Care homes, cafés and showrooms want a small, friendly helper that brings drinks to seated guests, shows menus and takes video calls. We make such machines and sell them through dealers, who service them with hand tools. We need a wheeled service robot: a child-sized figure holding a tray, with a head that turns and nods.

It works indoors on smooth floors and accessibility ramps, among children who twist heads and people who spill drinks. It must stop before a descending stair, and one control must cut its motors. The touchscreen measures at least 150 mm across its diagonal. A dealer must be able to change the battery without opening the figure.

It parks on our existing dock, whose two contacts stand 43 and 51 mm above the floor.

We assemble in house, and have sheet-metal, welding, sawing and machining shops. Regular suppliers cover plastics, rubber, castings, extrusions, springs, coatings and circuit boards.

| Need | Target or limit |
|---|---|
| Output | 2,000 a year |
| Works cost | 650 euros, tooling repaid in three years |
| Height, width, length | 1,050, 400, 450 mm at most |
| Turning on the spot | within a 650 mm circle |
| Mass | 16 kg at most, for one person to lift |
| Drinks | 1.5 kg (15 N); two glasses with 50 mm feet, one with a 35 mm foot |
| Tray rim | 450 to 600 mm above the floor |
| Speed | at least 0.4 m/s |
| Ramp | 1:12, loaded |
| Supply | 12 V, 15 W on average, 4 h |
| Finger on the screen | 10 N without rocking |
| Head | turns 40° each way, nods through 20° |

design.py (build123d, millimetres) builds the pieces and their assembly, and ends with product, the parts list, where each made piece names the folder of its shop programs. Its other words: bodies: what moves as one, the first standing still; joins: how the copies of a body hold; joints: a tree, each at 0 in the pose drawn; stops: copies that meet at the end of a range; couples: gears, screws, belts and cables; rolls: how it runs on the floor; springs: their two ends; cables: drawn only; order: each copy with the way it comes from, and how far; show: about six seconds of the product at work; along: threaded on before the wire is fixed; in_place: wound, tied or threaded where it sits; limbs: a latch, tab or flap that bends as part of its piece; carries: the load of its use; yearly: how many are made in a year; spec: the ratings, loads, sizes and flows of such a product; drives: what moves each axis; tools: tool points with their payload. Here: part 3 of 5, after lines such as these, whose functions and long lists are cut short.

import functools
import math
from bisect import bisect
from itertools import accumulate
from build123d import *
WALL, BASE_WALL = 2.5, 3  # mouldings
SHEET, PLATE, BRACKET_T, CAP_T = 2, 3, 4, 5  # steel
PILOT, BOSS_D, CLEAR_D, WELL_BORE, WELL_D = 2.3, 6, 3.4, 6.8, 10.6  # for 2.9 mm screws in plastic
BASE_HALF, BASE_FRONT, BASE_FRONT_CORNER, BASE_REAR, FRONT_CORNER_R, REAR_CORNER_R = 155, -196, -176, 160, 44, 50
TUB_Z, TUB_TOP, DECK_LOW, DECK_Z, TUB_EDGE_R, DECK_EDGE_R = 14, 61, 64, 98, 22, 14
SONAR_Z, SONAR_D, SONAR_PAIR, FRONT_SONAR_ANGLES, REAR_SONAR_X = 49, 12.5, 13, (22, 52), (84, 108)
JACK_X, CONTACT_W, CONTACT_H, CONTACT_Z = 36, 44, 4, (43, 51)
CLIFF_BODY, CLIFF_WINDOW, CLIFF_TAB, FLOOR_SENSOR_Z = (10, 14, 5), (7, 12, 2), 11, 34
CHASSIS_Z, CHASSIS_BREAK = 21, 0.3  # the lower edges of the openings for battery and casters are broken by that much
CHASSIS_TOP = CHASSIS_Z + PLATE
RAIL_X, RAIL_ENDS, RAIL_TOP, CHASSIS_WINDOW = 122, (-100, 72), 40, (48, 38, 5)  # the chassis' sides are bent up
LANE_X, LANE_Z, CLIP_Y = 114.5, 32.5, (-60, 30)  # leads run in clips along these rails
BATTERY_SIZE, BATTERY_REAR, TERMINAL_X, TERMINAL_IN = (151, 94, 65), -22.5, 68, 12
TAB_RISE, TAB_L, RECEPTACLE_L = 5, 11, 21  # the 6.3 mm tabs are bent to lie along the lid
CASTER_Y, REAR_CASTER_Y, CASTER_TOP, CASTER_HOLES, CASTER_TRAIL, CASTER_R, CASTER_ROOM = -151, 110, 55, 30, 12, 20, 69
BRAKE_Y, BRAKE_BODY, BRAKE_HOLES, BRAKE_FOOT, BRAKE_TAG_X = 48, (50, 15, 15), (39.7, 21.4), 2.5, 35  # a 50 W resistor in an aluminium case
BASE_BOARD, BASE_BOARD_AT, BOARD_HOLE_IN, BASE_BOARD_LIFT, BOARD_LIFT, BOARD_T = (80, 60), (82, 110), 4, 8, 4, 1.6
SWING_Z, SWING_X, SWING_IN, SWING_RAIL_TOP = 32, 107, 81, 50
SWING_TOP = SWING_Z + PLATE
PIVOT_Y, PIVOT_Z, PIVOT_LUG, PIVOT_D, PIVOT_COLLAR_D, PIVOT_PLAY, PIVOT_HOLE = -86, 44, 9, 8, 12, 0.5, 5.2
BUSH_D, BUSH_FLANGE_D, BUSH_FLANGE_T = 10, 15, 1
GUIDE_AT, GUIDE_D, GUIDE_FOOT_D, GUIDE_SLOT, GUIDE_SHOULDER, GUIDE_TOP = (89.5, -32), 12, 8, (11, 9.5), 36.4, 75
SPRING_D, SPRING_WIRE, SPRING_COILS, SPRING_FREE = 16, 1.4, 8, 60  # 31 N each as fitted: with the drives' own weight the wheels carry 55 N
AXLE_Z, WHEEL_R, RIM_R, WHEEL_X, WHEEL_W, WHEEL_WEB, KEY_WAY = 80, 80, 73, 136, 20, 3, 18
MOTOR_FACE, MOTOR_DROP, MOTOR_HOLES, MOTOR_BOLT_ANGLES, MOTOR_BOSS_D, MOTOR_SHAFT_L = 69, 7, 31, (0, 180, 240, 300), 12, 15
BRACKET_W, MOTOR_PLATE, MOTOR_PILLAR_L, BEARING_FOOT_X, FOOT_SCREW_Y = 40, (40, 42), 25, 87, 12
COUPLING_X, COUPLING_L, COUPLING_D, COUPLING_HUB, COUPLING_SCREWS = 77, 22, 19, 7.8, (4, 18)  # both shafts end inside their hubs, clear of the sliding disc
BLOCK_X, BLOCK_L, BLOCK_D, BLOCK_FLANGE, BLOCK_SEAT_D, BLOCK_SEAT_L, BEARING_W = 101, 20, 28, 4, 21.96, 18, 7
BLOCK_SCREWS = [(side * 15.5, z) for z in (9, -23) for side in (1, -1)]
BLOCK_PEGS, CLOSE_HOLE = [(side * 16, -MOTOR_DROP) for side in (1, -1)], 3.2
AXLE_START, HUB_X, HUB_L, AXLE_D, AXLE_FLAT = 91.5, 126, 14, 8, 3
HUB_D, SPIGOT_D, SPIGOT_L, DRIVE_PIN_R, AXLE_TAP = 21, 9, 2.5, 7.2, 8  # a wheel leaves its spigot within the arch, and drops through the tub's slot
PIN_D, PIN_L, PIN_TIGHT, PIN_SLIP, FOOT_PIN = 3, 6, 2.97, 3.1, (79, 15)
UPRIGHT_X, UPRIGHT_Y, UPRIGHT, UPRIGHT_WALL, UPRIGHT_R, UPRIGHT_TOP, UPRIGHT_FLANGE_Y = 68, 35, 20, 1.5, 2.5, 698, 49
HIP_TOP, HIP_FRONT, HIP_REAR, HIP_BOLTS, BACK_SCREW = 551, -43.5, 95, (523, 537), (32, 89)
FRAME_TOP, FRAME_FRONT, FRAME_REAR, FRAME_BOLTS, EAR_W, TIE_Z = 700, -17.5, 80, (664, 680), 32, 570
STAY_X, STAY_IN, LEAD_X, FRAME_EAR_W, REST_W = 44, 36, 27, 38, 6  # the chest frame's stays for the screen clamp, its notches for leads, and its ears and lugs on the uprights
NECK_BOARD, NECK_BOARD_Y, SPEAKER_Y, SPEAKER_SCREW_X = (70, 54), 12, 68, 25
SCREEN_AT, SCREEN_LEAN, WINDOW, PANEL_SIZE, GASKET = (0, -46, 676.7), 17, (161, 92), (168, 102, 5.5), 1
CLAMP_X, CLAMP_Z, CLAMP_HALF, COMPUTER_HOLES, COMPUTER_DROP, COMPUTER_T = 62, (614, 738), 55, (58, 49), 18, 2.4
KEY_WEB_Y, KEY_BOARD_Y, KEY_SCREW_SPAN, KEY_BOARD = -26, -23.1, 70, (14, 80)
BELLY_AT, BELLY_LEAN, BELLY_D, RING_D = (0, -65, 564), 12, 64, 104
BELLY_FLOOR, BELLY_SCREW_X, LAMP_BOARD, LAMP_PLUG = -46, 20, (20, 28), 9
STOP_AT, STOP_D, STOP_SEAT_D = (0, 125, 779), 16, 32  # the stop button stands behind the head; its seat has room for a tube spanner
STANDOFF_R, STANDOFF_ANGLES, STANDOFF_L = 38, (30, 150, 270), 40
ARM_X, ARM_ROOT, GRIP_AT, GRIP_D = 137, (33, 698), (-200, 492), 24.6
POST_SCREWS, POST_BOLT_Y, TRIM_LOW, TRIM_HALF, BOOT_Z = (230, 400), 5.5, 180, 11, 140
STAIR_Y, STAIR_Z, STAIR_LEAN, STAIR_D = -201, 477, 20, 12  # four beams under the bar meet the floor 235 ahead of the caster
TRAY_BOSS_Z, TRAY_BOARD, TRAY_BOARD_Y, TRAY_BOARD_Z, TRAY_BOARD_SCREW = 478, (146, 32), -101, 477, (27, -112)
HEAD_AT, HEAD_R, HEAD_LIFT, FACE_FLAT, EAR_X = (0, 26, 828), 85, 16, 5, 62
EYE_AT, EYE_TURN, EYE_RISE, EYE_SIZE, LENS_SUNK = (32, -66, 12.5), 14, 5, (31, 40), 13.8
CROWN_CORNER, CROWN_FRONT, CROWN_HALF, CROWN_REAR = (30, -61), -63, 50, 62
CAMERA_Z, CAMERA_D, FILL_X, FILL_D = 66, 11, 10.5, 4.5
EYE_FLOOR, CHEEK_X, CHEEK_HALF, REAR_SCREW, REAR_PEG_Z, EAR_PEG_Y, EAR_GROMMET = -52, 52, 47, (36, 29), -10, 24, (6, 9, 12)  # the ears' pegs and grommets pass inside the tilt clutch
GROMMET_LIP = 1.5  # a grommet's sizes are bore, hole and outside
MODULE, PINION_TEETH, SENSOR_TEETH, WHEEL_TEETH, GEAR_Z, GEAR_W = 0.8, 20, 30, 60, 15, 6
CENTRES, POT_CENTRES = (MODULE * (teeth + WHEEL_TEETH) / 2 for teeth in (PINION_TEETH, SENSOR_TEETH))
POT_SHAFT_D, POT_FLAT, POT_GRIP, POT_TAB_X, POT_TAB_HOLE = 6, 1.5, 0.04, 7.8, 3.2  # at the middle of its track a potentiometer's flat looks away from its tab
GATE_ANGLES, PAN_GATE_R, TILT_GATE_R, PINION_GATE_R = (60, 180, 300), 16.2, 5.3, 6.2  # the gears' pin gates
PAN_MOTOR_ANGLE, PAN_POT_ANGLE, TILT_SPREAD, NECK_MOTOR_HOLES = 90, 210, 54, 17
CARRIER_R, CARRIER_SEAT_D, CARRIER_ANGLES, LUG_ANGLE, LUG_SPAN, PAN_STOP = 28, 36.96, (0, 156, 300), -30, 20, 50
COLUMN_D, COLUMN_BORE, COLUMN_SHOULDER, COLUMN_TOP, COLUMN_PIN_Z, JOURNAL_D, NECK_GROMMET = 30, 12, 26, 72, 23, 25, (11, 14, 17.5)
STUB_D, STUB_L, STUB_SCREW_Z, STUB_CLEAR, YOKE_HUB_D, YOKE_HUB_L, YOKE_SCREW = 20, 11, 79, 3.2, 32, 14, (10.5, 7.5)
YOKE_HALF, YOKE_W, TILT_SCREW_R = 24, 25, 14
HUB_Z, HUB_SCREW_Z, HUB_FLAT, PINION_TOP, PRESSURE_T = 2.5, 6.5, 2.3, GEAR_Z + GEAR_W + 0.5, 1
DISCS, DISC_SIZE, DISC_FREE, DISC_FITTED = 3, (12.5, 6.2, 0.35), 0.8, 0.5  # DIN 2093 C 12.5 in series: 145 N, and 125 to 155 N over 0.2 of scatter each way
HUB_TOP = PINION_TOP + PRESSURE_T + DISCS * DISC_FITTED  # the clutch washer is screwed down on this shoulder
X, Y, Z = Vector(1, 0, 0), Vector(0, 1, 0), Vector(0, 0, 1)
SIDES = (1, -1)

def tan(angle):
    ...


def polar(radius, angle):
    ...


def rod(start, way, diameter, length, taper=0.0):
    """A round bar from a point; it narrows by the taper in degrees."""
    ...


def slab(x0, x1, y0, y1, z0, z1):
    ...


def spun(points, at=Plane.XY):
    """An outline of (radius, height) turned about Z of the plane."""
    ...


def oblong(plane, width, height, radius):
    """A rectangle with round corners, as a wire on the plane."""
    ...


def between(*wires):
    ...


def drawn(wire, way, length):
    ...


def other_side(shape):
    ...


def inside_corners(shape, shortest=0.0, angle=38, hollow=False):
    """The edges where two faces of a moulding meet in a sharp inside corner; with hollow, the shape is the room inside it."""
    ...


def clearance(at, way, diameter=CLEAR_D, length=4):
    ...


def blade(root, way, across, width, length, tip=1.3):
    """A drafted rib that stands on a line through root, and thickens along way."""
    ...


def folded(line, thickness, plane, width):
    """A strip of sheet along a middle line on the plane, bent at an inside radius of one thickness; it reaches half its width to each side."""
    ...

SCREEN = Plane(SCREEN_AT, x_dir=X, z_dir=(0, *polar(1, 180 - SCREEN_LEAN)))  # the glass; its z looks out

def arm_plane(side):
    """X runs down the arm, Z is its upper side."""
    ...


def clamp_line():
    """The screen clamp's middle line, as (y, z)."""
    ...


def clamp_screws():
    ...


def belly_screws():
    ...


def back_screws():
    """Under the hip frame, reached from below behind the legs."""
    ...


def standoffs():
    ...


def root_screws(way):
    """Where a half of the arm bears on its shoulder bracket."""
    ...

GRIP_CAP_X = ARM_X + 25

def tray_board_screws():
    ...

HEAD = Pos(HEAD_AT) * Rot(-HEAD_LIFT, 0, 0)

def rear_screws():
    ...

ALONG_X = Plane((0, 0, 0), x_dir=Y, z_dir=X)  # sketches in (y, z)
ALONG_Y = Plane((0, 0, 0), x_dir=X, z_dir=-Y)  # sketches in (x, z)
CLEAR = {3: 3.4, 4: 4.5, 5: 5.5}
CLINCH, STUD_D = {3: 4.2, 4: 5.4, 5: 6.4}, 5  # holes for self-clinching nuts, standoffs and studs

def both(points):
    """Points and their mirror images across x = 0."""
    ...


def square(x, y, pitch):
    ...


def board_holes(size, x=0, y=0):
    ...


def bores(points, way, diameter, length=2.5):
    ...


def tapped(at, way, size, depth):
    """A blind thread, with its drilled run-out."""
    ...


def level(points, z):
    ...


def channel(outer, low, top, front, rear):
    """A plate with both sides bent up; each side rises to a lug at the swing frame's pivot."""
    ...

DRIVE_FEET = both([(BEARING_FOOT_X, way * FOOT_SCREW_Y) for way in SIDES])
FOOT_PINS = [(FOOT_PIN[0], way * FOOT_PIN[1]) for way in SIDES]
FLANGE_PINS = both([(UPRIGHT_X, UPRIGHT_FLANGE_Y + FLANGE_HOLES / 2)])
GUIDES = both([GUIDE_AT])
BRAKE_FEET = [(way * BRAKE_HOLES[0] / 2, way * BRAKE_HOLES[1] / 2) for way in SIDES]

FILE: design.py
def make_tray_clamp():
    """It covers the floor of the tray's neck, so that the plastic is not bent."""
    with BuildPart() as clamp:
        with BuildSketch():
            with Locations((0, -0.8)):
                Ellipse(14.4, 18.8)
            with Locations((0, 19)):
                RectangleRounded(7, 15, 3, mode=Mode.SUBTRACT)  # for the tray's lead
            with Locations([(0, way * POST_BOLT_Y) for way in SIDES]):
                Circle(CLEAR[5] / 2, mode=Mode.SUBTRACT)
        extrude(amount=PLATE)
    return clamp.part


FRAME_HALF, FRAME_W = UPRIGHT_X - UPRIGHT / 2 - 0.1, 100  # 0.1 a side for the powder coat


def frame_ears(top, bolts, y=UPRIGHT_Y, width=EAR_W):
    """The strip that is bolted between the uprights."""
    x, z, low = FRAME_HALF - SHEET / 2, top - SHEET / 2, bolts[0] - 9.25
    return folded([(-x, low), (-x, z), (x, z), (x, low)], SHEET, ALONG_Y.offset(-y), width)


def frame_bolts(bolts, x=FRAME_HALF):
    return both([(x, UPRIGHT_Y, z) for z in bolts])


def frame_nose(half, y0, y1):
    """Narrows a frame's front to half between two places."""
    return [drawn(Wire.make_polygon([(side * half, -60, 500), (side * half, y0, 500), (side * FRAME_W / 2, y1, 500), (side * 60, y1, 500), (side * 60, -60, 500)]), Z, 250) for side in SIDES]


NECK_BOARD_SCREWS = board_holes(NECK_BOARD, 0, NECK_BOARD_Y)
SPEAKER_SCREWS = both([(SPEAKER_SCREW_X, SPEAKER_Y)])


def make_hip_frame():
    """Its ears stand on the legs' top ribs until they are bolted, and then hold the legs down."""
    front, z = HIP_FRONT + SHEET / 2, HIP_TOP - SHEET / 2
    with BuildPart() as frame:
        add(folded([(front, BELLY_AT[2] + 5), (front, z), (HIP_REAR, z)], SHEET, ALONG_X, FRAME_W))
        add(frame_nose(26, -36, -14), mode=Mode.SUBTRACT)
        add(frame_ears(HIP_TOP, HIP_BOLTS))
        add(bores(frame_bolts(HIP_BOLTS), X, CLINCH[4]) + bores([(x, HIP_FRONT, z) for x, _, z in belly_screws()], Y, CLINCH[3]), mode=Mode.SUBTRACT)
        add(bores(level(NECK_BOARD_SCREWS + SPEAKER_SCREWS, HIP_TOP) + back_screws(), Z, CLINCH[3]) + bores([(0, SPEAKER_Y, HIP_TOP)], Z, 34) + bores([(0, NECK_BOARD_Y, HIP_TOP)], Z, 40), mode=Mode.SUBTRACT)
    return frame.part


PAN = Plane((0, HEAD_AT[1], FRAME_TOP))  # the plate that carries the pan drive
TILT = Plane((YOKE_HALF, *HEAD_AT[1:]), x_dir=Y, z_dir=X)  # and the tilt drive


def station(plate, centres, angle):
    """Where a motor or potentiometer stands on its plate; x points at the big wheel."""
    at = plate.from_local_coords(polar(centres, angle))
    return Plane(at, x_dir=plate.origin - at, z_dir=plate.z_dir)


MOTOR_STATIONS = [station(PAN, CENTRES, PAN_MOTOR_ANGLE), station(TILT, CENTRES, TILT_SPREAD - 90)]
POT_STATIONS = [station(PAN, POT_CENTRES, PAN_POT_ANGLE), station(TILT, POT_CENTRES, -TILT_SPREAD - 90)]
CARRIER_SCREWS = [polar(CARRIER_R, angle) for angle in CARRIER_ANGLES]


def station_holes(k):
    motor, pot = MOTOR_STATIONS[k], POT_STATIONS[k]
    screws = [motor.from_local_coords((0, way * NECK_MOTOR_HOLES / 2)) for way in SIDES]
    return bores([motor.origin, pot.origin], motor.z_dir, 7.2) + bores(screws, motor.z_dir, CLEAR[3]) + bores([pot.from_local_coords((POT_TAB_X, 0))], pot.z_dir, POT_TAB_HOLE)


def frame_threads():
    return [PAN.from_local_coords(p) for p in CARRIER_SCREWS] + [at - Z * STANDOFF_L for at in standoffs()]


def stay_screws():
    """Between the screen clamp and the chest frame's stays."""
    return both([(STAY_X, clamp_line()[-1][0] + SHEET / 2, CLAMP_Z[1])])


def make_chest_frame():
    """Two lugs rest on the uprights; two stays hold the top of the chest by its screen clamp."""
    front, rear, z, root = stay_screws()[0][1] + SHEET / 2, UPRIGHT_Y + UPRIGHT / 2 - SHEET, FRAME_TOP - SHEET / 2, FRAME_HALF - 3 * SHEET
    with BuildPart() as frame:
        add(folded([(front, CLAMP_Z[1] + 5), (front, z), (FRAME_REAR, z)], SHEET, ALONG_X, FRAME_W))
        with BuildSketch(Plane.XY.offset(UPRIGHT_TOP)):
            with Locations((0, FRAME_FRONT)):
                Rectangle(2 * STAY_IN, 20, align=(Align.CENTER, Align.MAX))
                with Locations(both([(LEAD_X, 0)])):
                    RectangleRounded(2 * (STAY_IN - LEAD_X), 22, 3)
        extrude(amount=50, mode=Mode.SUBTRACT)
        add(frame_ears(FRAME_TOP, FRAME_BOLTS, rear - FRAME_EAR_W / 2, FRAME_EAR_W))
        for side in SIDES:
            add(slab(side * root, side * UPRIGHT_X, rear - REST_W - PLATE, rear, FRAME_TOP - 13, FRAME_TOP), mode=Mode.SUBTRACT)
            add(slab(side * root, side * (FRAME_HALF + 4), rear - REST_W, rear, UPRIGHT_TOP, FRAME_TOP))
        add(bores(stay_screws(), Y, CLEAR[3]), mode=Mode.SUBTRACT)
        add(bores(frame_bolts(FRAME_BOLTS), X, CLINCH[4]) + bores([PAN.origin], Z, 34) + station_holes(0), mode=Mode.SUBTRACT)
        add(bores(frame_threads(), Z, CLINCH[3]), mode=Mode.SUBTRACT)
    return frame.part


SHOULDER_SHELF = [(-22, -61), (30, -61), (30, -51), (20, -49), (4, -35), (4, -16), (20, -14), (20, 14), (-4, 14), (-22, -17)]  # down the arm, and across it
SHOULDER_LEG = [(-22, 3), (20, 3), (20, -8), (29, -22), (29, -35), (14, -35), (-22, -12)]  # down the arm, and above its seam


def make_left_shoulder_bracket():
    """Bolted to the upright with the chest frame; its tongue lies between the halves of the arm."""
    arm, leg = arm_plane(1), UPRIGHT_X + UPRIGHT / 2 + PLATE / 2 - ARM_X
    with BuildPart() as bracket:
        add(arm * folded([(leg, -40), (leg, 0), (20, 0)], PLATE, ALONG_X, 70))
        add(arm * drawn(Wire.make_polygon(level(SHOULDER_SHELF, -50)), Z, 60), mode=Mode.INTERSECT)
        add(arm * drawn(Wire.make_polygon([(s, -70, z) for s, z in SHOULDER_LEG]), Y, 100), mode=Mode.INTERSECT)
        add([arm * hole for hole in bores(root_screws(0), Z, CLEAR_D)] + bores([(ARM_X + leg, UPRIGHT_Y, z) for z in FRAME_BOLTS], X, CLEAR[4]), mode=Mode.SUBTRACT)
    return bracket.part


def make_right_shoulder_bracket():
    return other_side(make_left_shoulder_bracket())


COMPUTER = Plane(SCREEN.from_local_coords((0, -COMPUTER_DROP, -PANEL_SIZE[2] - SHEET)), x_dir=X, z_dir=-SCREEN.z_dir)  # the clamp's rear face
COMPUTER_SCREWS = [(a * COMPUTER_HOLES[0] / 2, b * COMPUTER_HOLES[1] / 2) for a in SIDES for b in SIDES]


def make_screen_clamp():
    with BuildPart() as clamp:
        add(folded(clamp_line(), SHEET, ALONG_X, 2 * CLAMP_X + 12))
        add(bores(clamp_screws(), Y, CLEAR_D) + bores(stay_screws(), Y, CLINCH[3]) + bores([COMPUTER.from_local_coords(p) for p in COMPUTER_SCREWS], COMPUTER.z_dir, CLINCH[3]), mode=Mode.SUBTRACT)
        add(SCREEN * slab(-30, 30, 43, 90, -20, 20), mode=Mode.SUBTRACT)  # clears the sensors above the screen
        with BuildSketch(COMPUTER):
            with Locations(both([(49, -COMPUTER_DROP + 6)])):
                RectangleRounded(20, 64, 4)
            RectangleRounded(44, 36, 4)
        extrude(amount=-SHEET, mode=Mode.SUBTRACT)
    return clamp.part


YOKE_Z = FRAME_TOP + COLUMN_TOP + YOKE_HUB_L
YOKE_SCREWS = [(a * YOKE_SCREW[0], b * YOKE_SCREW[1]) for a in SIDES for b in SIDES]


def make_yoke():
    x, z, top = YOKE_HALF - SHEET / 2, YOKE_Z + SHEET / 2, HEAD_AT[2]
    reach_y, drop = polar(CENTRES, 90 - TILT_SPREAD)
    with BuildPart() as yoke:
        add(folded([(-x, top), (-x, z), (x, z), (x, top)], SHEET, ALONG_Y.offset(-HEAD_AT[1]), YOKE_W))
        with BuildSketch(TILT, TILT.offset(SHEET - 2 * YOKE_HALF)):
            Circle(YOKE_W / 2)
        extrude(amount=-SHEET)
        with BuildSketch(TILT):
            with Locations((0, -drop)):
                SlotCenterToCenter(2 * reach_y, 26)
        extrude(amount=-SHEET)
        add(bores([HEAD_AT], X, 16, 30) + station_holes(1) + bores([(0, HEAD_AT[1], YOKE_Z)], Z, NECK_GROMMET[1]) + bores([(u, v + HEAD_AT[1], YOKE_Z) for u, v in YOKE_SCREWS], Z, CLEAR[3]), mode=Mode.SUBTRACT)
    return yoke.part


def cheek(driven):
    """The left cheek's shape, in the head's frame."""
    x, y, eye = CHEEK_X + SHEET / 2, CHEEK_HALF - SHEET / 2, EYE_AT[2]
    with BuildPart() as part:
        with BuildSketch(Plane.YZ):
            Polygon((-50, eye + 6), (-50, eye - 6), (-40, eye - 6), (-36, -10), (30, -10), (38, REAR_PEG_Z - 7), (50, REAR_PEG_Z - 7), (50, REAR_SCREW[1] + 6), (38, REAR_SCREW[1] + 6), (18, eye + 6), align=None)
        extrude(amount=60)
        add(folded([(EYE_AT[0] - 6, -y), (x, -y), (x, y), (REAR_SCREW[0] - 7, y)], SHEET, Plane.XY, 80), mode=Mode.INTERSECT)
        add(bores([(x, 0, 0)], X, CLEAR[4]) + bores([(x, way * EAR_PEG_Y, 0) for way in SIDES], X, EAR_GROMMET[1]), mode=Mode.SUBTRACT)
        add(bores([(EYE_AT[0], -y, eye)], Y, CLINCH[3]) + bores(rear_screws()[:1], Y, CLEAR_D) + bores([(REAR_SCREW[0], y, REAR_PEG_Z)], Y, 5.4), mode=Mode.SUBTRACT)
        if driven:
            add(bores([(x, way * TILT_SCREW_R, 0) for way in SIDES], X, CLEAR_D), mode=Mode.SUBTRACT)
            add(bores([(x, *polar(TILT_GATE_R, angle)) for angle in GATE_ANGLES], X, SHEET), mode=Mode.SUBTRACT)  # room for the vestiges of the wheel's gates
    return part.part

def make_left_cheek():
    return cheek(True)


def make_right_cheek():
    return other_side(cheek(False))



AXLE = Plane((0, 0, AXLE_Z), x_dir=Y, z_dir=X)  # round pieces lie along its Z, which is the product's x
MOTOR_BOLTS = [(u, v - MOTOR_DROP) for u, v in (polar(MOTOR_HOLES / 2, angle) for angle in MOTOR_BOLT_ANGLES)]
CLIP_GROOVE = (BLOCK_X - 0.95, BLOCK_X - 0.2)  # the axle floats 0.2, which the coupling takes up: clip and collar bear the side thrust


def make_motor_plate():
    """It centres the motor by its boss, and stands on four pillars on the bearing bracket; the Oldham coupling takes the 0.3 that is left off the axle's line."""
    with BuildPart() as plate:
        with BuildSketch(Plane.XY.offset(MOTOR_FACE)):
            with Locations((0, -MOTOR_DROP)):
                RectangleRounded(*MOTOR_PLATE, 4.5)
            for points, size in (([(0, 0)], MOTOR_BOSS_D), (MOTOR_BOLTS, CLEAR[3]), (BLOCK_SCREWS, CLOSE_HOLE)):
                with Locations(points):
                    Circle(size / 2, mode=Mode.SUBTRACT)
        extrude(amount=PLATE)
    return plate.part


def make_bearing_bracket():
    x, z = BLOCK_X - BRACKET_T / 2, SWING_TOP + BRACKET_T / 2
    with BuildPart() as bracket:
        add(folded([(FOOT_PIN[0] - 6, z), (x, z), (x, AXLE_Z + BLOCK_D / 2)], BRACKET_T, ALONG_Y, BRACKET_W))
        add(bores(level(DRIVE_FEET, z), Z, 4) + bores(level(FOOT_PINS, z), Z, PIN_TIGHT), mode=Mode.SUBTRACT)
        for points, size in (([(0, 0)], COUPLING_D + 1.5), (BLOCK_SCREWS + BLOCK_PEGS, CLOSE_HOLE)):
            add(bores([(x, u, AXLE_Z + v) for u, v in points], X, size), mode=Mode.SUBTRACT)
    return bracket.part


def make_bearing_block():
    """One bore for two 608 bearings and their spacer, which the bracket shuts in."""
    r, seat = BLOCK_D / 2, BLOCK_SEAT_D / 2
    with BuildPart() as block:
        with BuildSketch(Plane.XY.offset(BLOCK_X)):
            with Locations((0, -MOTOR_DROP)):
                RectangleRounded(*MOTOR_PLATE, 4.5)
        extrude(amount=BLOCK_FLANGE, taper=1)
        add(rod((0, 0, BLOCK_X + 1), Z, BLOCK_D - 0.4, BLOCK_L - 1, 0.6))
        add([rod((u, v, BLOCK_X), -Z, 3, 2.5, 2) for u, v in BLOCK_PEGS])
        end, lip = BLOCK_X + BLOCK_L, BLOCK_X + BLOCK_SEAT_L
        add(spun([(0, BLOCK_X), (seat + 0.4, BLOCK_X), (seat, BLOCK_X + 0.4), (seat, lip), (SPACER_BORE / 2, lip), (SPACER_BORE / 2, end), (0, end)]), mode=Mode.SUBTRACT)
        add(bores([(u, v, BLOCK_X) for u, v in BLOCK_SCREWS], Z, CLEAR[3], 5), mode=Mode.SUBTRACT)
    return block.part


def revolved(outline):
    with BuildPart() as part:
        with BuildSketch(Plane.XZ):
            Polygon(*outline, align=None)
        revolve(axis=Axis.Z)
    return part.part


SPACER_D, SPACER_BORE, SPACER_L = 21.8, 19, BLOCK_SEAT_L - 2 * BEARING_W
SPACER_OUTLINE = [(SPACER_BORE / 2, 0), (SPACER_D / 2 - 0.3, 0), (SPACER_D / 2, 0.3), (SPACER_D / 2, SPACER_L), (SPACER_BORE / 2, SPACER_L)]


def make_bearing_spacer():
    return revolved(SPACER_OUTLINE)


AXLE_COLLAR_D, AXLE_COLLAR_X, AXLE_FLANGE_X, AXLE_END = 11, BLOCK_X + BLOCK_SEAT_L, HUB_X - 4, HUB_X + SPIGOT_L
_r, _f, _p = AXLE_D / 2, HUB_D / 2, SPIGOT_D / 2 - 0.02
AXLE_INBOARD = [(_r - 0.5, AXLE_START), (_r, AXLE_START + 0.5), (_r, AXLE_COLLAR_X), (AXLE_COLLAR_D / 2, AXLE_COLLAR_X), (AXLE_COLLAR_D / 2, AXLE_FLANGE_X), (_f - 0.3, AXLE_FLANGE_X), (_f, AXLE_FLANGE_X + 0.3)]
AXLE_OUTBOARD = [(_f, HUB_X), (_p, HUB_X), (_p, AXLE_END - 0.5), (_p - 0.5, AXLE_END)]
AXLE_OUTLINE = [(0, AXLE_START), *AXLE_INBOARD, *AXLE_OUTBOARD, (0, AXLE_END)]
AXLE_FLAT_END = COUPLING_X + COUPLING_L - 0.5


def make_axle():
    with BuildPart() as axle:
        add(revolved(AXLE_OUTLINE))
        add(stack((AXLE_D + 1, *CLIP_GROOVE), bore=6), mode=Mode.SUBTRACT)
        add(slab(-5, 5, AXLE_FLAT, 5, AXLE_START - 1, AXLE_FLAT_END), mode=Mode.SUBTRACT)
        add([tapped((0, 0, AXLE_END), -Z, 5, AXLE_TAP), rod((DRIVE_PIN_R, 0, AXLE_FLANGE_X), Z, PIN_TIGHT, HUB_X - AXLE_FLANGE_X)], mode=Mode.SUBTRACT)
    return axle.part


INSERT_GROOVE = (WHEEL_X - 1, WHEEL_X + 1)
INSERT_OUTLINE = [(SPIGOT_D / 2, HUB_X + 0.4), (SPIGOT_D / 2 + 0.4, HUB_X), (_f, HUB_X), (_f, HUB_X + HUB_L), (SPIGOT_D / 2, HUB_X + HUB_L)]


def make_hub_insert():
    """Knurled and moulded into the wheel: the screw clamps steel on steel, and a pin drives it."""
    with BuildPart() as insert:
        add(revolved(INSERT_OUTLINE))
        add([stack((HUB_D + 1, *INSERT_GROOVE), bore=HUB_D - 1.6), rod((DRIVE_PIN_R, 0, HUB_X), Z, PIN_SLIP, HUB_L)], mode=Mode.SUBTRACT)
    return insert.part


def wheel_rim():
    """The rim's outside with its bead, as (radius, x)."""
    edge = [(RIM_R - 0.2, WHEEL_W / 2), (RIM_R, 2), (RIM_R + 1.2, 1.5)]
    return [(r, WHEEL_X - by) for r, by in edge] + [(r, WHEEL_X + by) for r, by in edge[::-1]]


def make_wheel_hub():
    inner, outer, r = WHEEL_X - WHEEL_W / 2, WHEEL_X + WHEEL_W / 2, HUB_D / 2
    start, end, (near, far), root, web = HUB_X + 0.5, HUB_X + HUB_L - 0.5, INSERT_GROOVE, r + 2, WHEEL_WEB / 2
    with BuildPart() as hub:
        add(revolved([(r, start), (r + 2.8, start), (r + 3, WHEEL_X - web), (RIM_R - 2.8, WHEEL_X - web), (RIM_R - 2.6, inner), *wheel_rim(), (RIM_R - 2.6, outer), (RIM_R - 2.8, WHEEL_X + web),
                      (r + 3, WHEEL_X + web), (r + 2.8, end), (r, end), (r, far), (r - 0.8, far), (r - 0.8, near), (r, near)]))
        fillet(inside_corners(hub.part).filter_by(lambda e: root < e.radius < RIM_R - 2), web)  # the web runs into hub and rim with half its thickness
        for way in SIDES:
            rib = blade(((root + RIM_R - 2) / 2, 0, WHEEL_X + way * (WHEEL_W / 2 - 2)), -Z * way, X, RIM_R - 2 - root, WHEEL_W / 2 - 3, 1.6)
            add([Rot(0, 0, 45 * k) * rib for k in range(8)])
    return hub.part


def make_tread():
    rim = wheel_rim()
    with BuildPart() as tread:
        with BuildSketch(Plane.XZ) as section:
            with BuildLine():
                Polyline((WHEEL_R - 1.2, rim[0][1]), *rim, (WHEEL_R - 1.2, rim[-1][1]))
                ThreePointArc((WHEEL_R - 1.2, rim[-1][1]), (WHEEL_R, WHEEL_X), (WHEEL_R - 1.2, rim[0][1]))
            make_face()
            fillet([v for v in section.vertices() if v.X > RIM_R + 3], 3)
        revolve(axis=Axis.Z)
    return tread.part


def make_swing_frame():
    """Its arms pass the battery; the strip between them carries both drives, so that the robot cannot lean."""
    with BuildPart() as frame:
        add(channel(SWING_X, SWING_Z, SWING_RAIL_TOP, PIVOT_Y - PIVOT_LUG, BRACKET_W / 2))
        with BuildSketch(Plane.XY.offset(SWING_Z)):
            with Locations((0, -BRACKET_W / 2)):
                RectangleRounded(2 * SWING_IN, BATTERY_SIZE[1], 4, align=(Align.CENTER, Align.MAX))
            with Locations(GUIDES):
                SlotOverall(*GUIDE_SLOT, rotation=90)
            for points, size in ((DRIVE_FEET, CLEAR[4]), (both(FOOT_PINS), PIN_SLIP)):
                with Locations(points):
                    Circle(size / 2)
        extrude(amount=PLATE, mode=Mode.SUBTRACT)
        add(bores(both([(SWING_X, PIVOT_Y, PIVOT_Z)]), X, BUSH_D, 4), mode=Mode.SUBTRACT)
    return frame.part


def swing_angle(y, z, to):
    """How far the swing frame turns until its point (y, z) stands at another height."""
    arm, rise = y - PIVOT_Y, z - PIVOT_Z
    return round(math.degrees(math.asin((to - PIVOT_Z) / math.hypot(arm, rise)) - math.atan2(rise, arm)), 2)


# The wheels sink 6.6, of which the foot of a 1:12 ramp takes 5.4, until the frame lies on the chassis; they rise 2 to the guide posts' shoulders.
SWING_RANGE = [swing_angle(BRACKET_W / 2, SWING_Z, CHASSIS_TOP), swing_angle(GUIDE_AT[1] + GUIDE_D / 2, SWING_TOP, GUIDE_SHOULDER)]
PIVOT_START, PIVOT_SHOULDER, PIVOT_END = SWING_X - PLATE - 1.5, SWING_X + BUSH_FLANGE_T + PIVOT_PLAY, RAIL_X - PLATE
PIVOT_TAP, PIVOT_FLAT, PIVOT_FLAT_L = 8.5, 5, 6
_r, _f = PIVOT_D / 2 - 0.02, PIVOT_COLLAR_D / 2
PIVOT_OUTLINE = [(0, PIVOT_START), (_r - 0.5, PIVOT_START), (_r, PIVOT_START + 0.5), (_r, PIVOT_SHOULDER), (_f, PIVOT_SHOULDER), (_f, PIVOT_END - 0.5), (_f - 0.5, PIVOT_END), (0, PIVOT_END)]


def make_pivot_pin():
    """Screwed to the inside of a rail, while a spanner holds its flat."""
    with BuildPart() as pin:
        add(revolved(PIVOT_OUTLINE))
        add([tapped((0, 0, PIVOT_END), -Z, 5, PIVOT_TAP), slab(-5, 5, PIVOT_FLAT, PIVOT_COLLAR_D, PIVOT_END - PIVOT_FLAT_L, PIVOT_END)], mode=Mode.SUBTRACT)
    return pin.part


_r, _f = GUIDE_D / 2, GUIDE_FOOT_D / 2
GUIDE_OUTLINE = [(0, CHASSIS_TOP), (_f - 0.3, CHASSIS_TOP), (_f, CHASSIS_TOP + 0.3), (_f, GUIDE_SHOULDER), (_r, GUIDE_SHOULDER), (_r, GUIDE_TOP - 0.5), (_r - 0.5, GUIDE_TOP), (0, GUIDE_TOP)]
GUIDE_TAP = 10


def make_guide_post():
    """Its foot passes the swing frame's slot, and its shoulder stops the frame."""
    with BuildPart() as post:
        add(revolved(GUIDE_OUTLINE))
        add([tapped((0, 0, CHASSIS_TOP), Z, 4, GUIDE_TAP), tapped((0, 0, GUIDE_TOP), -Z, 4, GUIDE_TAP)], mode=Mode.SUBTRACT)
    return post.part


def make_drive_spring():
    with BuildPart() as spring:
        with BuildSketch():
            Circle(SPRING_D / 2)
            Circle(SPRING_D / 2 - SPRING_WIRE, mode=Mode.SUBTRACT)
        extrude(amount=GUIDE_TOP - SWING_TOP)
    return spring.part




def gear_face(teeth, phase=0.0, backlash=0.1):
    """An involute gear of 20 degrees, with a tooth at the phase angle."""
    pitch, edges = MODULE * teeth / 2, []
    base, root, tip = pitch * math.cos(math.radians(20)), pitch - 1.25 * MODULE, pitch + MODULE

    def half(r):
        turn = math.acos(min(base / r, 1))
        return math.degrees((math.pi * MODULE / 2 - backlash) / (2 * pitch) + tan(20) - math.radians(20) - math.tan(turn) + turn)

    for k in range(teeth):
        at = phase + 360 * k / teeth
        up, down = ([polar(r, at + way * half(r)) for r in (root, pitch, tip)] for way in (-1, 1))
        edges += [Edge.make_three_point_arc(*up), Edge.make_line(up[2], down[2]), Edge.make_three_point_arc(*down[::-1]), Edge.make_line(down[0], polar(root, at + 360 / teeth - half(root)))]
    return Face(Wire(edges))


def make_pinion():
    with BuildPart() as pinion:
        with BuildSketch(Plane.XY.offset(GEAR_Z - 0.5)):
            add(gear_face(PINION_TEETH))
            Circle(3, mode=Mode.SUBTRACT)
        extrude(amount=GEAR_W + 1)
    return pinion.part


def timing_mark(teeth, angle, top):
    """A dimple on a gear's rim. Wheel and sensor pinion are meshed mark to mark."""
    return rod((*polar(MODULE * teeth / 2 - 1.9, angle), top), -Z, 1.4, 0.4, 30)


def make_sensor_pinion():
    """Pushed onto the potentiometer's flat as far as its shoulder."""
    low, r = GEAR_Z - 0.5, POT_SHAFT_D / 2 - POT_GRIP
    with BuildPart() as pinion:
        with BuildSketch(Plane.XY.offset(low)):
            add(gear_face(SENSOR_TEETH))
            Circle(r, mode=Mode.SUBTRACT)
            with Locations((POT_GRIP - POT_FLAT, 0)):
                Rectangle(r, POT_SHAFT_D, align=(Align.MAX, Align.CENTER))
        extrude(amount=GEAR_W + 1)
        add([spun([(5.1, low + WALL), (8.9, low + WALL), (9, PINION_TOP), (5, PINION_TOP)]), timing_mark(SENSOR_TEETH, 0, PINION_TOP)], mode=Mode.SUBTRACT)
    return pinion.part


def gear_wheel(mark):
    """Rim and web of a big wheel; a marked gap faces the sensor pinion, and another gap the motor's."""
    with BuildPart() as wheel:
        extrude(Pos(0, 0, GEAR_Z) * gear_face(WHEEL_TEETH, mark + 180 / WHEEL_TEETH), GEAR_W, dir=Z)
        add([rod((0, 0, GEAR_Z + 2), -Z, 40, 2, -1), rod((0, 0, GEAR_Z + 4.5), Z, 40, 2, -1), timing_mark(WHEEL_TEETH, mark, GEAR_Z + GEAR_W)], mode=Mode.SUBTRACT)
    return wheel.part


def lug(inner, outer, z0, z1, angle):
    """A stop LUG_SPAN wide at the height of the wheel's lug, drafted from z0 to z1."""
    def section(z):
        by = (z - GEAR_Z + 2) * math.copysign(tan(1), z1 - z0)
        half = LUG_SPAN / 2 - math.degrees(by / outer)
        near, far = ([(*polar(r, way * half), z) for way in (-1, 0, 1)] for r in (inner + by, outer - by))
        return Wire([Edge.make_line(near[0], far[0]), Edge.make_three_point_arc(*far), Edge.make_line(far[2], near[2]), Edge.make_three_point_arc(*near[::-1])])

    return Rot(0, 0, angle) * between(section(z0), section(z1))


CARRIER_TOP, CARRIER_OUT, PAN_HUB_Z, TILT_HUB_Z = 9.5, 22.3, 7, 1.4


def make_pan_wheel():
    r, low = JOURNAL_D / 2 + 0.07, CARRIER_TOP + SHEET + 0.3
    with BuildPart() as wheel:
        add(gear_wheel(PAN_POT_ANGLE))
        add(spun([(0, PAN_HUB_Z), (14.8, PAN_HUB_Z), (15, GEAR_Z + 3), (14.8, COLUMN_SHOULDER), (0, COLUMN_SHOULDER)]))
        add([blade((*polar(PAN_GATE_R - 1, angle), COLUMN_SHOULDER), -Z, (*polar(1, angle), 0), 4, COLUMN_SHOULDER - GEAR_Z - 3, 1.8) for angle in GATE_ANGLES])  # gate ribs, clear of the column's shoulder
        add([spun([(20.1, low), (CARRIER_OUT - 0.1, low), (CARRIER_OUT, GEAR_Z), (20.04, GEAR_Z)]), lug(22, 24.6, GEAR_Z, low + 0.4, LUG_ANGLE)])
        add(spun([(0, PAN_HUB_Z), (r + 0.12, PAN_HUB_Z), (r, GEAR_Z + 3), (r + 0.08, COLUMN_SHOULDER), (0, COLUMN_SHOULDER)]), mode=Mode.SUBTRACT)
        add(slab(0, 16, -1.52, 1.52, COLUMN_PIN_Z - 1.6, COLUMN_SHOULDER), mode=Mode.SUBTRACT)
    return wheel.part


TILT_WHEEL_END = CHEEK_X - YOKE_HALF


def make_tilt_wheel():
    screws = [(way * TILT_SCREW_R, 0) for way in SIDES]
    with BuildPart() as wheel:
        add(gear_wheel(HEAD_LIFT - TILT_SPREAD - 90))
        add(spun([(0, TILT_HUB_Z), (6, TILT_HUB_Z), (6.3, GEAR_Z + 3), (6.1, TILT_WHEEL_END), (0, TILT_WHEEL_END)]))
        add([rod((x, y, TILT_WHEEL_END), -Z, BOSS_D, TILT_WHEEL_END - GEAR_Z - 3, -0.6) for x, y in screws])
        add([spun([(0, 1), (4.22, 1), (4.06, GEAR_Z + 3), (4.16, TILT_WHEEL_END), (0, TILT_WHEEL_END)]), *[rod((x, y, TILT_WHEEL_END), -Z, PILOT + 0.12, 11.5, 0.6) for x, y in screws]], mode=Mode.SUBTRACT)
    return wheel.part


STOP_ANGLES = [LUG_ANGLE + way * (PAN_STOP + LUG_SPAN) for way in SIDES]


def stop_cores():
    """Pockets from beneath, which keep the walls behind the stops even."""
    return [Rot(0, 0, angle) * between(oblong(Plane((CARRIER_OUT - 0.3, 0, 0)), 3, 5.4, 1.2), oblong(Plane((CARRIER_OUT - 0.3, 0, BEARING_W + 0.5)), 2.7, 5.1, 1.05)) for angle in STOP_ANGLES]


def make_pan_carrier():
    """Seat for a 6805 bearing, with the lugs that stop the head."""
    with BuildPart() as carrier:
        add(rod((0, 0, 0), Z, 2 * CARRIER_OUT, CARRIER_TOP, 1))
        with BuildSketch():
            for angle in CARRIER_ANGLES:
                with Locations(polar(CARRIER_R - 4, angle)):
                    SlotCenterToCenter(8, 9, rotation=angle)
        extrude(amount=3)
        for angle in STOP_ANGLES:
            add([lug(21, 25.2, 0, CARRIER_TOP, angle), lug(CARRIER_OUT + 0.4, 25.2, CARRIER_TOP, GEAR_Z - 0.8, angle)])
        add(spun([(0, 0), (CARRIER_SEAT_D / 2 + 0.4, 0), (CARRIER_SEAT_D / 2, 0.4), (CARRIER_SEAT_D / 2, BEARING_W), (16.9, BEARING_W), (16.8, CARRIER_TOP), (0, CARRIER_TOP)]), mode=Mode.SUBTRACT)
        add(bores(level(CARRIER_SCREWS, 0), Z, CLEAR[3], 4) + stop_cores(), mode=Mode.SUBTRACT)
    return carrier.part


def make_thrust_ring():
    with BuildPart() as ring:
        with BuildSketch():
            Circle(CARRIER_OUT - 0.2)
            Circle(15.2, mode=Mode.SUBTRACT)
        extrude(amount=SHEET)
    return ring.part


_j, _c, _s, _b, _top = JOURNAL_D / 2, COLUMN_D / 2, STUB_D / 2 - 0.02, COLUMN_BORE / 2, COLUMN_TOP + STUB_L
COLUMN_OUTLINE = [(_b, -3.7), (_j - 0.5, -3.7), (_j, -3.2), (_j, -1.5), (11.95, -1.5), (11.95, -0.2), (_j, -0.2), (_j, COLUMN_SHOULDER), (_c, COLUMN_SHOULDER), (_c, COLUMN_TOP), (_s, COLUMN_TOP), (_s, _top - 0.6), (_s - 0.6, _top), (_b, _top)]


def make_neck_column():
    with BuildPart() as column:
        add(revolved(COLUMN_OUTLINE))
        add([rod((0, 0, COLUMN_PIN_Z), X, 3, COLUMN_D), clearance((0, 0, STUB_SCREW_Z), X, 3, COLUMN_D)], mode=Mode.SUBTRACT)
    return column.part


_h = YOKE_HUB_D / 2
YOKE_HUB_OUTLINE = [(STUB_D / 2 + 0.5, 0), (_h - 0.5, 0), (_h, 0.5), (_h, YOKE_HUB_L - 0.5), (_h - 0.5, YOKE_HUB_L), (STUB_D / 2, YOKE_HUB_L), (STUB_D / 2, 0.5)]
YOKE_TAP = 7


def make_yoke_hub():
    with BuildPart() as hub:
        add(revolved(YOKE_HUB_OUTLINE))
        add([clearance((0, 0, STUB_SCREW_Z - COLUMN_TOP), X, STUB_CLEAR, YOKE_HUB_D), *[tapped((x, y, YOKE_HUB_L), -Z, 3, YOKE_TAP) for x, y in YOKE_SCREWS]], mode=Mode.SUBTRACT)
    return hub.part


SHAFT_OUTLINE = [(0, -CHEEK_X), (3.5, -CHEEK_X), (4, 0.5 - CHEEK_X), (4, CHEEK_X - 0.5), (3.5, CHEEK_X), (0, CHEEK_X)]


def make_tilt_shaft():
    with BuildPart() as shaft:
        add(revolved(SHAFT_OUTLINE))
        add([tapped((0, 0, way * CHEEK_X), -Z * way, 4, GUIDE_TAP) for way in SIDES], mode=Mode.SUBTRACT)
    return shaft.part


CLUTCH_BORE_END = 11
CLUTCH_FACE_R, CLUTCH_STEP_Z = PINION_GATE_R - 0.8, GEAR_Z - 1.1  # a step round the friction face clears the vestiges of the pinion's gates
CLUTCH_OUTLINE = [(2, HUB_Z), (5.7, HUB_Z), (6, HUB_Z + 0.3), (6, CLUTCH_STEP_Z), (CLUTCH_FACE_R, CLUTCH_STEP_Z), (CLUTCH_FACE_R, GEAR_Z - 0.5), (2.96, GEAR_Z - 0.5),
                  (2.96, HUB_TOP - 0.3), (2.66, HUB_TOP), (1.5, HUB_TOP), (1.5, CLUTCH_BORE_END), (2, CLUTCH_BORE_END)]


def make_clutch_hub():
    with BuildPart() as hub:
        add(revolved(CLUTCH_OUTLINE))
        add([rod((0, 0, HUB_SCREW_Z), -X, 3, 7), slab(-4, -HUB_FLAT, -4, 4, PINION_TOP - 0.5, HUB_TOP)], mode=Mode.SUBTRACT)
    return hub.part


def make_pressure_washer():
    """Keyed on the hub's flat, so that only the pinion slips."""
    with BuildPart() as washer:
        with BuildSketch(Plane.XY.offset(PINION_TOP)):
            Circle(DISC_SIZE[0] / 2 + 0.25)
        extrude(amount=PRESSURE_T)
        with BuildSketch(Plane.XY.offset(PINION_TOP)):
            Circle(3.1)
            with Locations((-HUB_FLAT - 0.1, 0)):
                Rectangle(2, 8, align=(Align.MAX, Align.CENTER), mode=Mode.SUBTRACT)
        extrude(amount=PRESSURE_T, mode=Mode.SUBTRACT)
    return washer.part



KEY_BOARD_HOLES = [(0, way * KEY_SCREW_SPAN / 2) for way in SIDES]
TRAY_BOARD_HOLES = [(x, TRAY_BOARD_SCREW[1] - TRAY_BOARD_Y) for x, _, _ in tray_board_screws()]
BOARD_SHAPES = {  # size, corner radius, holes
    "power": (BASE_BOARD, 3, board_holes(BASE_BOARD)),
    "motion": (BASE_BOARD, 3, board_holes(BASE_BOARD)),
    "neck": (NECK_BOARD, 3, board_holes(NECK_BOARD)),
    "lamp": (LAMP_BOARD, 9.5, [(0, 0)]),
    "key": (KEY_BOARD, 2, KEY_BOARD_HOLES),
    "tray": (TRAY_BOARD, 3, TRAY_BOARD_HOLES),
}
BOARD_PLUGS = {  # middles of the sockets
    "power": {"battery": (-24.5, -22.5), "switch": (-13, -23), "trunk": (12, -23), "motion": (-33, -6), "control": (-35, 9), "jack": (14, 25), "dock": (25, 25), "brake": (35, -10)},
    "motion": {"power": (33, -6), "control": (35, 9), "left motor": (20, -24), "right motor": (-10, -24), "front sonars": (-35, -13), "tray": (-35, 0), "rear sonars": (-35, 13),
               "front floor": (-24, 25), "rear floor": (-11, 25), "link": (3, 25), "beacon": (15, 25)},
    "neck": {"trunk": (28, 0), "stop": (29, 13), "link": (-30, -7), "keys": (-30, 7), "pan pot": (-21, 22), "pan motor": (-11, 22), "tilt motor": (-1.5, 22), "eyes": (9.5, 22), "tilt pot": (21, 22),
             "computer": (-17, -21), "motion sensor": (-3, -22), "belly": (7, -22)},
    "lamp": {"in": (0, LAMP_PLUG)},
    "key": {"in": (0, -16)},
    "tray": {"in": (0, -12), "left sonar": (SONAR_PAIR, -12), "right sonar": (-SONAR_PAIR, -12)},
}


def bare_board(kind):
    size, radius, holes = BOARD_SHAPES[kind]
    with BuildPart() as board:
        with BuildSketch():
            RectangleRounded(*size, radius)
            with Locations(holes):
                Circle(1.6, mode=Mode.SUBTRACT)
        extrude(amount=BOARD_T)
    return board.part


def make_power_board():
    return bare_board("power")


def make_motion_board():
    return bare_board("motion")


def make_neck_board():
    return bare_board("neck")


def make_lamp_board():
    return bare_board("lamp")


def make_key_board():
    return bare_board("key")


def make_tray_board():
    return bare_board("tray")


# ---------------------------------------------------------------- bought parts


def stack(*steps, bore=0.0):
    """Cylinders (diameter, from, to) on one axis."""
    with BuildPart() as part:
        for diameter, low, high in steps:
            with Locations((0, 0, low)):
                Cylinder(diameter / 2, high - low, align=(Align.CENTER, Align.CENTER, Align.MIN))
        if bore:
            Cylinder(bore / 2, 400, mode=Mode.SUBTRACT)
    return part.part


def hexagon(across, low, high):
    return drawn(Wire.make_polygon([(*polar(across / math.sqrt(3), 60 * k), low) for k in range(6)]), Z, high - low)


def button_screw(d, length):
    """ISO 7380"""
    r, high = 0.95 * d, 0.55 * d
    return revolved([(0, -length), (0.38 * d, -length), (d / 2, 0.12 * d - length), (d / 2, 0), (r, 0), (r, 0.15 * high), (0.8 * r, 0.6 * high), (0.42 * r, high), (0, high)]).cut(hexagon(0.62 * d, 0.3 * high, high))


def tapping_screw(d, length):
    r, high = 0.95 * d, 0.83 * d
    head = revolved([(0, -length), (0.1 * d, -length), (d / 2, 0.8 * d - length), (d / 2, 0), (r, 0), (r, 0.58 * high), (0.65 * r, high), (0, high)])
    return head.cut(*[Rot(0, 0, turn) * slab(-0.5 * d, 0.5 * d, -0.1 * d, 0.1 * d, 0.45 * high, high) for turn in (0, 90)])


def set_screw(d, length):
    return revolved([(0, -length), (0.38 * d, -length), (d / 2, 0.12 * d - length), (d / 2, 0), (0, 0)]).cut(hexagon(d / 2, -1.5, 0))


def nut(d, across, high):
    return hexagon(across, 0, high).cut(rod((0, 0, 0), Z, d, high))


def locknut(d):
    """ISO 7040"""
    across, high, top = {5: (8, 4.7, 6.2), 6: (10, 5.2, 7)}[d]
    return nut(d, across, high).fuse(stack((0.9 * across, high, top), bore=d))


def clinch_nut(d):
    return stack((CLINCH[d], -0.9, 0), ({3: 6.3, 4: 7.9, 5: 8.7}[d], 0, min(d / 2, 2)), bore=d)


def clinch_stud(d, length):
    return stack((d, 0, length))


def clinch_standoff(d, length):
    return stack((CLINCH[d], 0, length), bore=d)


def bearing_rings(bore, shoulder, outside, width, flange=0):
    """Inner and outer ring; the shields of the outer stand back from the faces."""
    inner = stack((shoulder, 0, width), bore=bore)
    lip = (shoulder + 2 * outside) / 6
    rim = [(outside / 2, width - 1), (flange / 2, width - 1), (flange / 2, width)] if flange else [(outside / 2, width)]
    return inner, revolved([(shoulder / 2 + 0.1, 0.3), (lip, 0.3), (lip, 0), (outside / 2, 0), *rim, (lip, width), (lip, width - 0.3), (shoulder / 2 + 0.1, width - 0.3)])


def make_e_clip():
    return stack((12, 0, 0.7), bore=6).cut(slab(3 * 0.6, 7, -2.6, 2.6, 0, 1))


def make_wheel_motor():
    """37 mm gearmotor with encoder; its shaft stands 7 off centre."""
    with BuildPart() as motor:
        add(Pos(0, -MOTOR_DROP) * stack((37, MOTOR_FACE - 24, MOTOR_FACE), (33, MOTOR_FACE - 54, MOTOR_FACE - 24), (31, MOTOR_FACE - 65, MOTOR_FACE - 54)))
        add(rod((0, 0, MOTOR_FACE), Z, MOTOR_BOSS_D - 0.06, 6))
        add([rod((0, 0, MOTOR_FACE - 8), Z, 6.06, 20), *[rod((u, v, MOTOR_FACE), -Z, 3, 6) for u, v in MOTOR_BOLTS]], mode=Mode.SUBTRACT)
    return motor.part


def make_wheel_motor_shaft():
    return stack((5.98, MOTOR_FACE - 7.9, MOTOR_FACE + MOTOR_SHAFT_L)).cut(slab(-4, 4, 2.5, 4, COUPLING_X - 1, AXLE_START))


def make_coupling():
    far_hub = COUPLING_L - COUPLING_HUB
    with BuildPart() as coupling:
        add(stack((COUPLING_D, 0, COUPLING_HUB), (COUPLING_D - 1, COUPLING_HUB, far_hub), (COUPLING_D, far_hub, COUPLING_L)))
        add([rod((0, 0, 0), Z, 6, COUPLING_HUB), rod((0, 0, far_hub), Z, AXLE_D, COUPLING_HUB), *[rod((0, 0, z), Y, 4, COUPLING_D) for z in COUPLING_SCREWS]], mode=Mode.SUBTRACT)
    return coupling.part


def make_neck_motor():
    with BuildPart() as motor:
        add(stack((25, -27, -SHEET), (24.4, -52, -27), (7, -SHEET, 0.5)))
        add([rod((0, 0, -8), Z, 4.06, 10), *[rod((0, way * NECK_MOTOR_HOLES / 2, -SHEET), -Z, 3, 6) for way in SIDES]], mode=Mode.SUBTRACT)
    return motor.part


def make_neck_motor_shaft():
    return stack((3.98, -7.9, 10)).cut(slab(-3, -1.5, -3, 3, 2, 10))


def make_disc_springs():
    outer, inner, thick = DISC_SIZE[0] / 2, DISC_SIZE[1] / 2, DISC_SIZE[2]
    with BuildPart() as springs:
        for k in range(DISCS):
            (a, b), low, high = (inner, outer) if k % 2 else (outer, inner), k * DISC_FITTED, (k + 1) * DISC_FITTED
            land = math.copysign(0.3, b - a)
            add(spun([(a, low), (a + land, low), (b, high - thick), (b, high), (b - land, high), (a, low + thick)]))
    return springs.part


def make_potentiometer():
    """Its tab stands in a hole of the plate."""
    return stack((16, -11, -SHEET), (7, -SHEET, 5)).fuse(slab(POT_TAB_X - 0.6, POT_TAB_X + 0.6, -1.4, 1.4, -2 * SHEET, 0)).cut(rod((0, 0, -8), Z, 5.06, 14))


def make_potentiometer_shaft():
    r = POT_SHAFT_D / 2
    return revolved([(0, -7.9), (2.5, -7.9), (2.5, 5.1), (r, 5.1), (r, PINION_TOP), (r - 0.5, PINION_TOP + 0.5), (0, PINION_TOP + 0.5)]).cut(slab(-4, -POT_FLAT, -4, 4, GEAR_Z - 0.5, PINION_TOP + 1))


def make_pivot_bush():
    return stack((BUSH_D + 0.06, SWING_X - PLATE, SWING_X), (BUSH_FLANGE_D, SWING_X, SWING_X + BUSH_FLANGE_T), bore=PIVOT_D + 0.02)


def make_brake_resistor():
    """The chassis takes its heat."""
    with BuildPart() as resistor:
        Box(*BRAKE_BODY, align=(Align.CENTER, Align.CENTER, Align.MIN))
        with BuildSketch():
            with Locations(BRAKE_FEET):
                Rectangle(10, 7)
                Circle(CLOSE_HOLE / 2, mode=Mode.SUBTRACT)
        extrude(amount=BRAKE_FOOT)
        add(clearance((0, 0, BRAKE_BODY[2] / 2), X, 2, BRAKE_TAG_X))
    return resistor.part


def make_cable_clip():
    """It sticks to a rail with its +x face, and its leads run along y."""
    half = RAIL_X - PLATE - LANE_X
    return slab(-half, half, -5, 5, -5, 5).cut(slab(1 - half, half - 1, -6, 6, -4, 4), slab(half - 2.5, half - 1, -6, 6, 0, 6))


def make_caster_plate():
    with BuildPart() as plate:
        with BuildSketch():
            RectangleRounded(40, 40, 4)
            with Locations(square(0, 0, CASTER_HOLES)):
                Circle(2.2, mode=Mode.SUBTRACT)
        extrude(amount=-2)
        add(stack((26, -5, -2), (8, -9, -5), (12, -10, -9)))
    return plate.part


def make_caster_fork():
    axle = (CASTER_TRAIL, CASTER_R - CASTER_TOP)
    with BuildPart() as fork:
        add(stack((26, -8.95, -5.05), bore=8.1))
        with BuildSketch(Plane.YZ.offset(7.5), Plane.YZ.offset(-9.5)):
            Polygon((-8, -8), (8, -8), (axle[0] + 5, axle[1] + 4), (axle[0] + 5, axle[1] - 5), (axle[0] - 5, axle[1] - 5), align=None)
        extrude(amount=2)
        add(rod((-9, *axle), X, 5, 18))
    return fork.part


def make_caster_wheel():
    with BuildPart() as wheel:
        Cylinder(CASTER_R, 14.8)
        fillet(wheel.edges().filter_by(GeomType.CIRCLE), 4)
        Cylinder(2.55, 15, mode=Mode.SUBTRACT)
    return wheel.part


def make_battery():
    w, d, h = BATTERY_SIZE
    with BuildPart() as battery:
        Box(w, d, h, align=(Align.CENTER, Align.MAX, Align.MIN))
        fillet(battery.edges().filter_by(Axis.Y), 3)
        tab = [(TERMINAL_X, -d + 1), (TERMINAL_X, -d - TAB_RISE), (TERMINAL_X - TAB_L, -d - TAB_RISE)]
        add([folded(tab, 0.8, Plane.XY.offset(z), 6.3) for z in (TERMINAL_IN, h - TERMINAL_IN)])
    return battery.part


def receptacle(thick, low, high):
    """Pushed onto a tab; its origin is the middle of its mouth, and its lead leaves toward -x."""
    return slab(-RECEPTACLE_L, 0, -thick / 2, thick / 2, low, high).cut(slab(1 - TAB_L, 0, -0.37, 0.37, -3.15, 3.15))


def make_battery_fuse():
    return receptacle(9, -20, 5)


def make_battery_receptacle():
    return receptacle(5, -4.5, 4.5)


def make_sonar():
    return stack((SONAR_D - 0.1, -11, 0)).cut(rod((0, 0, -1.5), Z, SONAR_D - 3, 2))


def make_stair_sensor():
    """Sender and receiver look out of its face."""
    return stack((STAIR_D - 0.1, -12, 0)).cut(*[rod((side * 2.5, 0, -1), Z, 3.6, 2) for side in SIDES])


def make_floor_sensor():
    """It looks down; its tab lies on a boss of the tub."""
    with BuildPart() as sensor:
        with BuildSketch(Plane.XY.offset(BOARD_T)):
            RectangleRounded(*CLIFF_BODY[:2], 2)
        extrude(amount=-BOARD_T - CLIFF_BODY[2])
        add(slab(-CLIFF_TAB - 3.5, 0, -4, 4, 0, BOARD_T))
        add(clearance((-CLIFF_TAB, 0, 0), Z), mode=Mode.SUBTRACT)
    return sensor.part


def make_rocker_switch():
    with BuildPart() as switch:
        add([slab(-10.5, 10.5, -7.5, 7.5, 0, 2), slab(-9.5, 9.5, -6.35, 6.35, -11, 0), slab(-3.9, 3.9, -2.4, 2.4, -17, -11)])
        add(drawn(Wire.make_polygon([(-8, -5, 2), (8.3, -5, 2), (8.3, -5, 5), (-8.3, -5, 3)]), Y, 10))
        add([drawn(Wire.make_polygon([(side * 9, -3, -BASE_WALL), (side * 10.1, -3, -BASE_WALL), (side * 9, -3, -10)]), Y, 6) for side in SIDES])  # spring barbs
    return switch.part


def make_stop_button():
    return stack((18, 0, 1.5), (12, 1.5, 2.5), (STOP_D, -14, 0), (13, -24, -14))


def dome(diameter, sunk):
    """A lens on a sensor's round body."""
    with BuildPart() as lens:
        Cylinder(diameter / 2, sunk + 3, align=(Align.CENTER, Align.CENTER, Align.MAX))
        fillet(lens.edges().sort_by(Axis.Z)[-1], min(2.9, diameter / 3))
    return lens.part


def make_screen():
    with BuildPart() as screen:
        Box(*PANEL_SIZE, align=(Align.CENTER, Align.CENTER, Align.MAX))
    return screen.part

def make_computer():
    with BuildPart() as computer:
        with BuildSketch():
            RectangleRounded(85, 56, 3)
            with Locations(COMPUTER_SCREWS):
                Circle(1.6, mode=Mode.SUBTRACT)
        extrude(amount=COMPUTER_T)
        add([slab(-14, 14, -14, 14, 2, 10), *[slab(side * 30, side * 42, -18, 18, 2, 8) for side in SIDES]])
    return computer.part


def make_speaker():
    with BuildPart() as speaker:
        with BuildSketch():
            Circle(20)
            SlotCenterToCenter(2 * SPEAKER_SCREW_X, 9)
            with Locations(both([(SPEAKER_SCREW_X, 0)])):
                Circle(CLEAR[3] / 2, mode=Mode.SUBTRACT)
        extrude(amount=-2)
        add(spun([(0, 0), (16.8, 0), (11, 7), (11, 15), (0, 15)]))
        add(spun([(0, -2), (17, -2), (5, 3), (0, 3)]), mode=Mode.SUBTRACT)
    return speaker.part


def make_camera():
    """In the head's frame: a lens between two fill lights."""
    rear = CROWN_FRONT + 4.8
    with BuildPart() as camera:
        add([slab(-13, 13, rear, rear + 4, CAMERA_Z - 5.5, CAMERA_Z + 4.5), rod((0, rear + 1, CAMERA_Z), -Y, CAMERA_D - 0.06, 5)])
        add(rod((0, rear - 3, CAMERA_Z), -Y, 6, 2), mode=Mode.SUBTRACT)
    return camera.part


def pillar(length, depth):
    """A hexagon spacer, tapped M3 at both ends."""
    return hexagon(5.5, 0, length).cut(rod((0, 0, 0), Z, 3, depth), rod((0, 0, length), -Z, 3, depth))


def grommet(bore, hole, outside):
    """For a sheet that stands on z = 0."""
    return stack((outside, -GROMMET_LIP, 0), (hole, 0, SHEET), (outside, SHEET, SHEET + GROMMET_LIP), bore=bore)


def make_cable_tie():
    """Round an upright and the cable ahead of it."""
    with BuildPart() as tie:
        with BuildSketch():
            with Locations((0, -4.2)):
                RectangleRounded(UPRIGHT + 2, UPRIGHT + 10.4, UPRIGHT_R + 1)
                RectangleRounded(UPRIGHT, UPRIGHT + 8.4, UPRIGHT_R, mode=Mode.SUBTRACT)
        extrude(amount=3.6)
    return tie.part


def make_standoff():
    return hexagon(5.5, -STANDOFF_L, 0).fuse(rod((0, 0, -STANDOFF_L), -Z, 3, 5)).cut(rod((0, 0, 0), -Z, 3, 8))


def make_jack():
    return stack((10, 0, 2), (8, -8, 0), (6.5, -13, -8)).cut(rod((0, 0, 2), -Z, 5.7, 10).cut(rod((0, 0, 1), -Z, 2, 10)))


# ---------------------------------------------------------------- places

HERE, ABOUT = Location(), Rot(0, 0, 180)
DRIVES = [Location(AXLE), ABOUT * Location(AXLE)]  # left and right
SHORT_PINS = [turn * place for turn in (HERE, ABOUT) for place in (DRIVES[0] * Pos(DRIVE_PIN_R, 0, AXLE_END - PIN_L), *(Pos(x, y, SWING_Z + 0.5) for x, y in FOOT_PINS))]
SHORT_PINS += [Pos(x, y, CHASSIS_Z) for x, y in FLANGE_PINS]
PIVOT_PINS = [Location(Plane((0, PIVOT_Y, PIVOT_Z), x_dir=Y * side, z_dir=X * side)) for side in SIDES]
CASTERS = [Pos(0, y, CASTER_TOP) for y in (CASTER_Y, REAR_CASTER_Y)]
CASTER_AXLE = Pos(0, CASTER_TRAIL, CASTER_R - CASTER_TOP) * Rot(0, 90, 0)
ARMS = [Location(arm_plane(side)) for side in SIDES]
GRIPS = [Location(Plane((side * GRIP_CAP_X, *GRIP_AT), x_dir=Y * side, z_dir=X * side)) for side in SIDES]
CONTACTS = [Pos(0, BASE_REAR - 0.4 - (TUB_TOP - z - CONTACT_H / 2) * tan(1.5), z) for z in CONTACT_Z]
JACK = Location(Plane((JACK_X, BASE_REAR - 0.18, SONAR_Z), x_dir=X, z_dir=Y))
TILT_WHEEL = HEAD * Location(Plane((YOKE_HALF, 0, 0), x_dir=Y, z_dir=X))
TILT_BEARINGS = [Location(Plane((side * (YOKE_HALF - 4), *HEAD_AT[1:]), z_dir=X * side)) for side in SIDES]
MOTORS, POTS = ([Location(plane) for plane in stations] for stations in (MOTOR_STATIONS, POT_STATIONS))
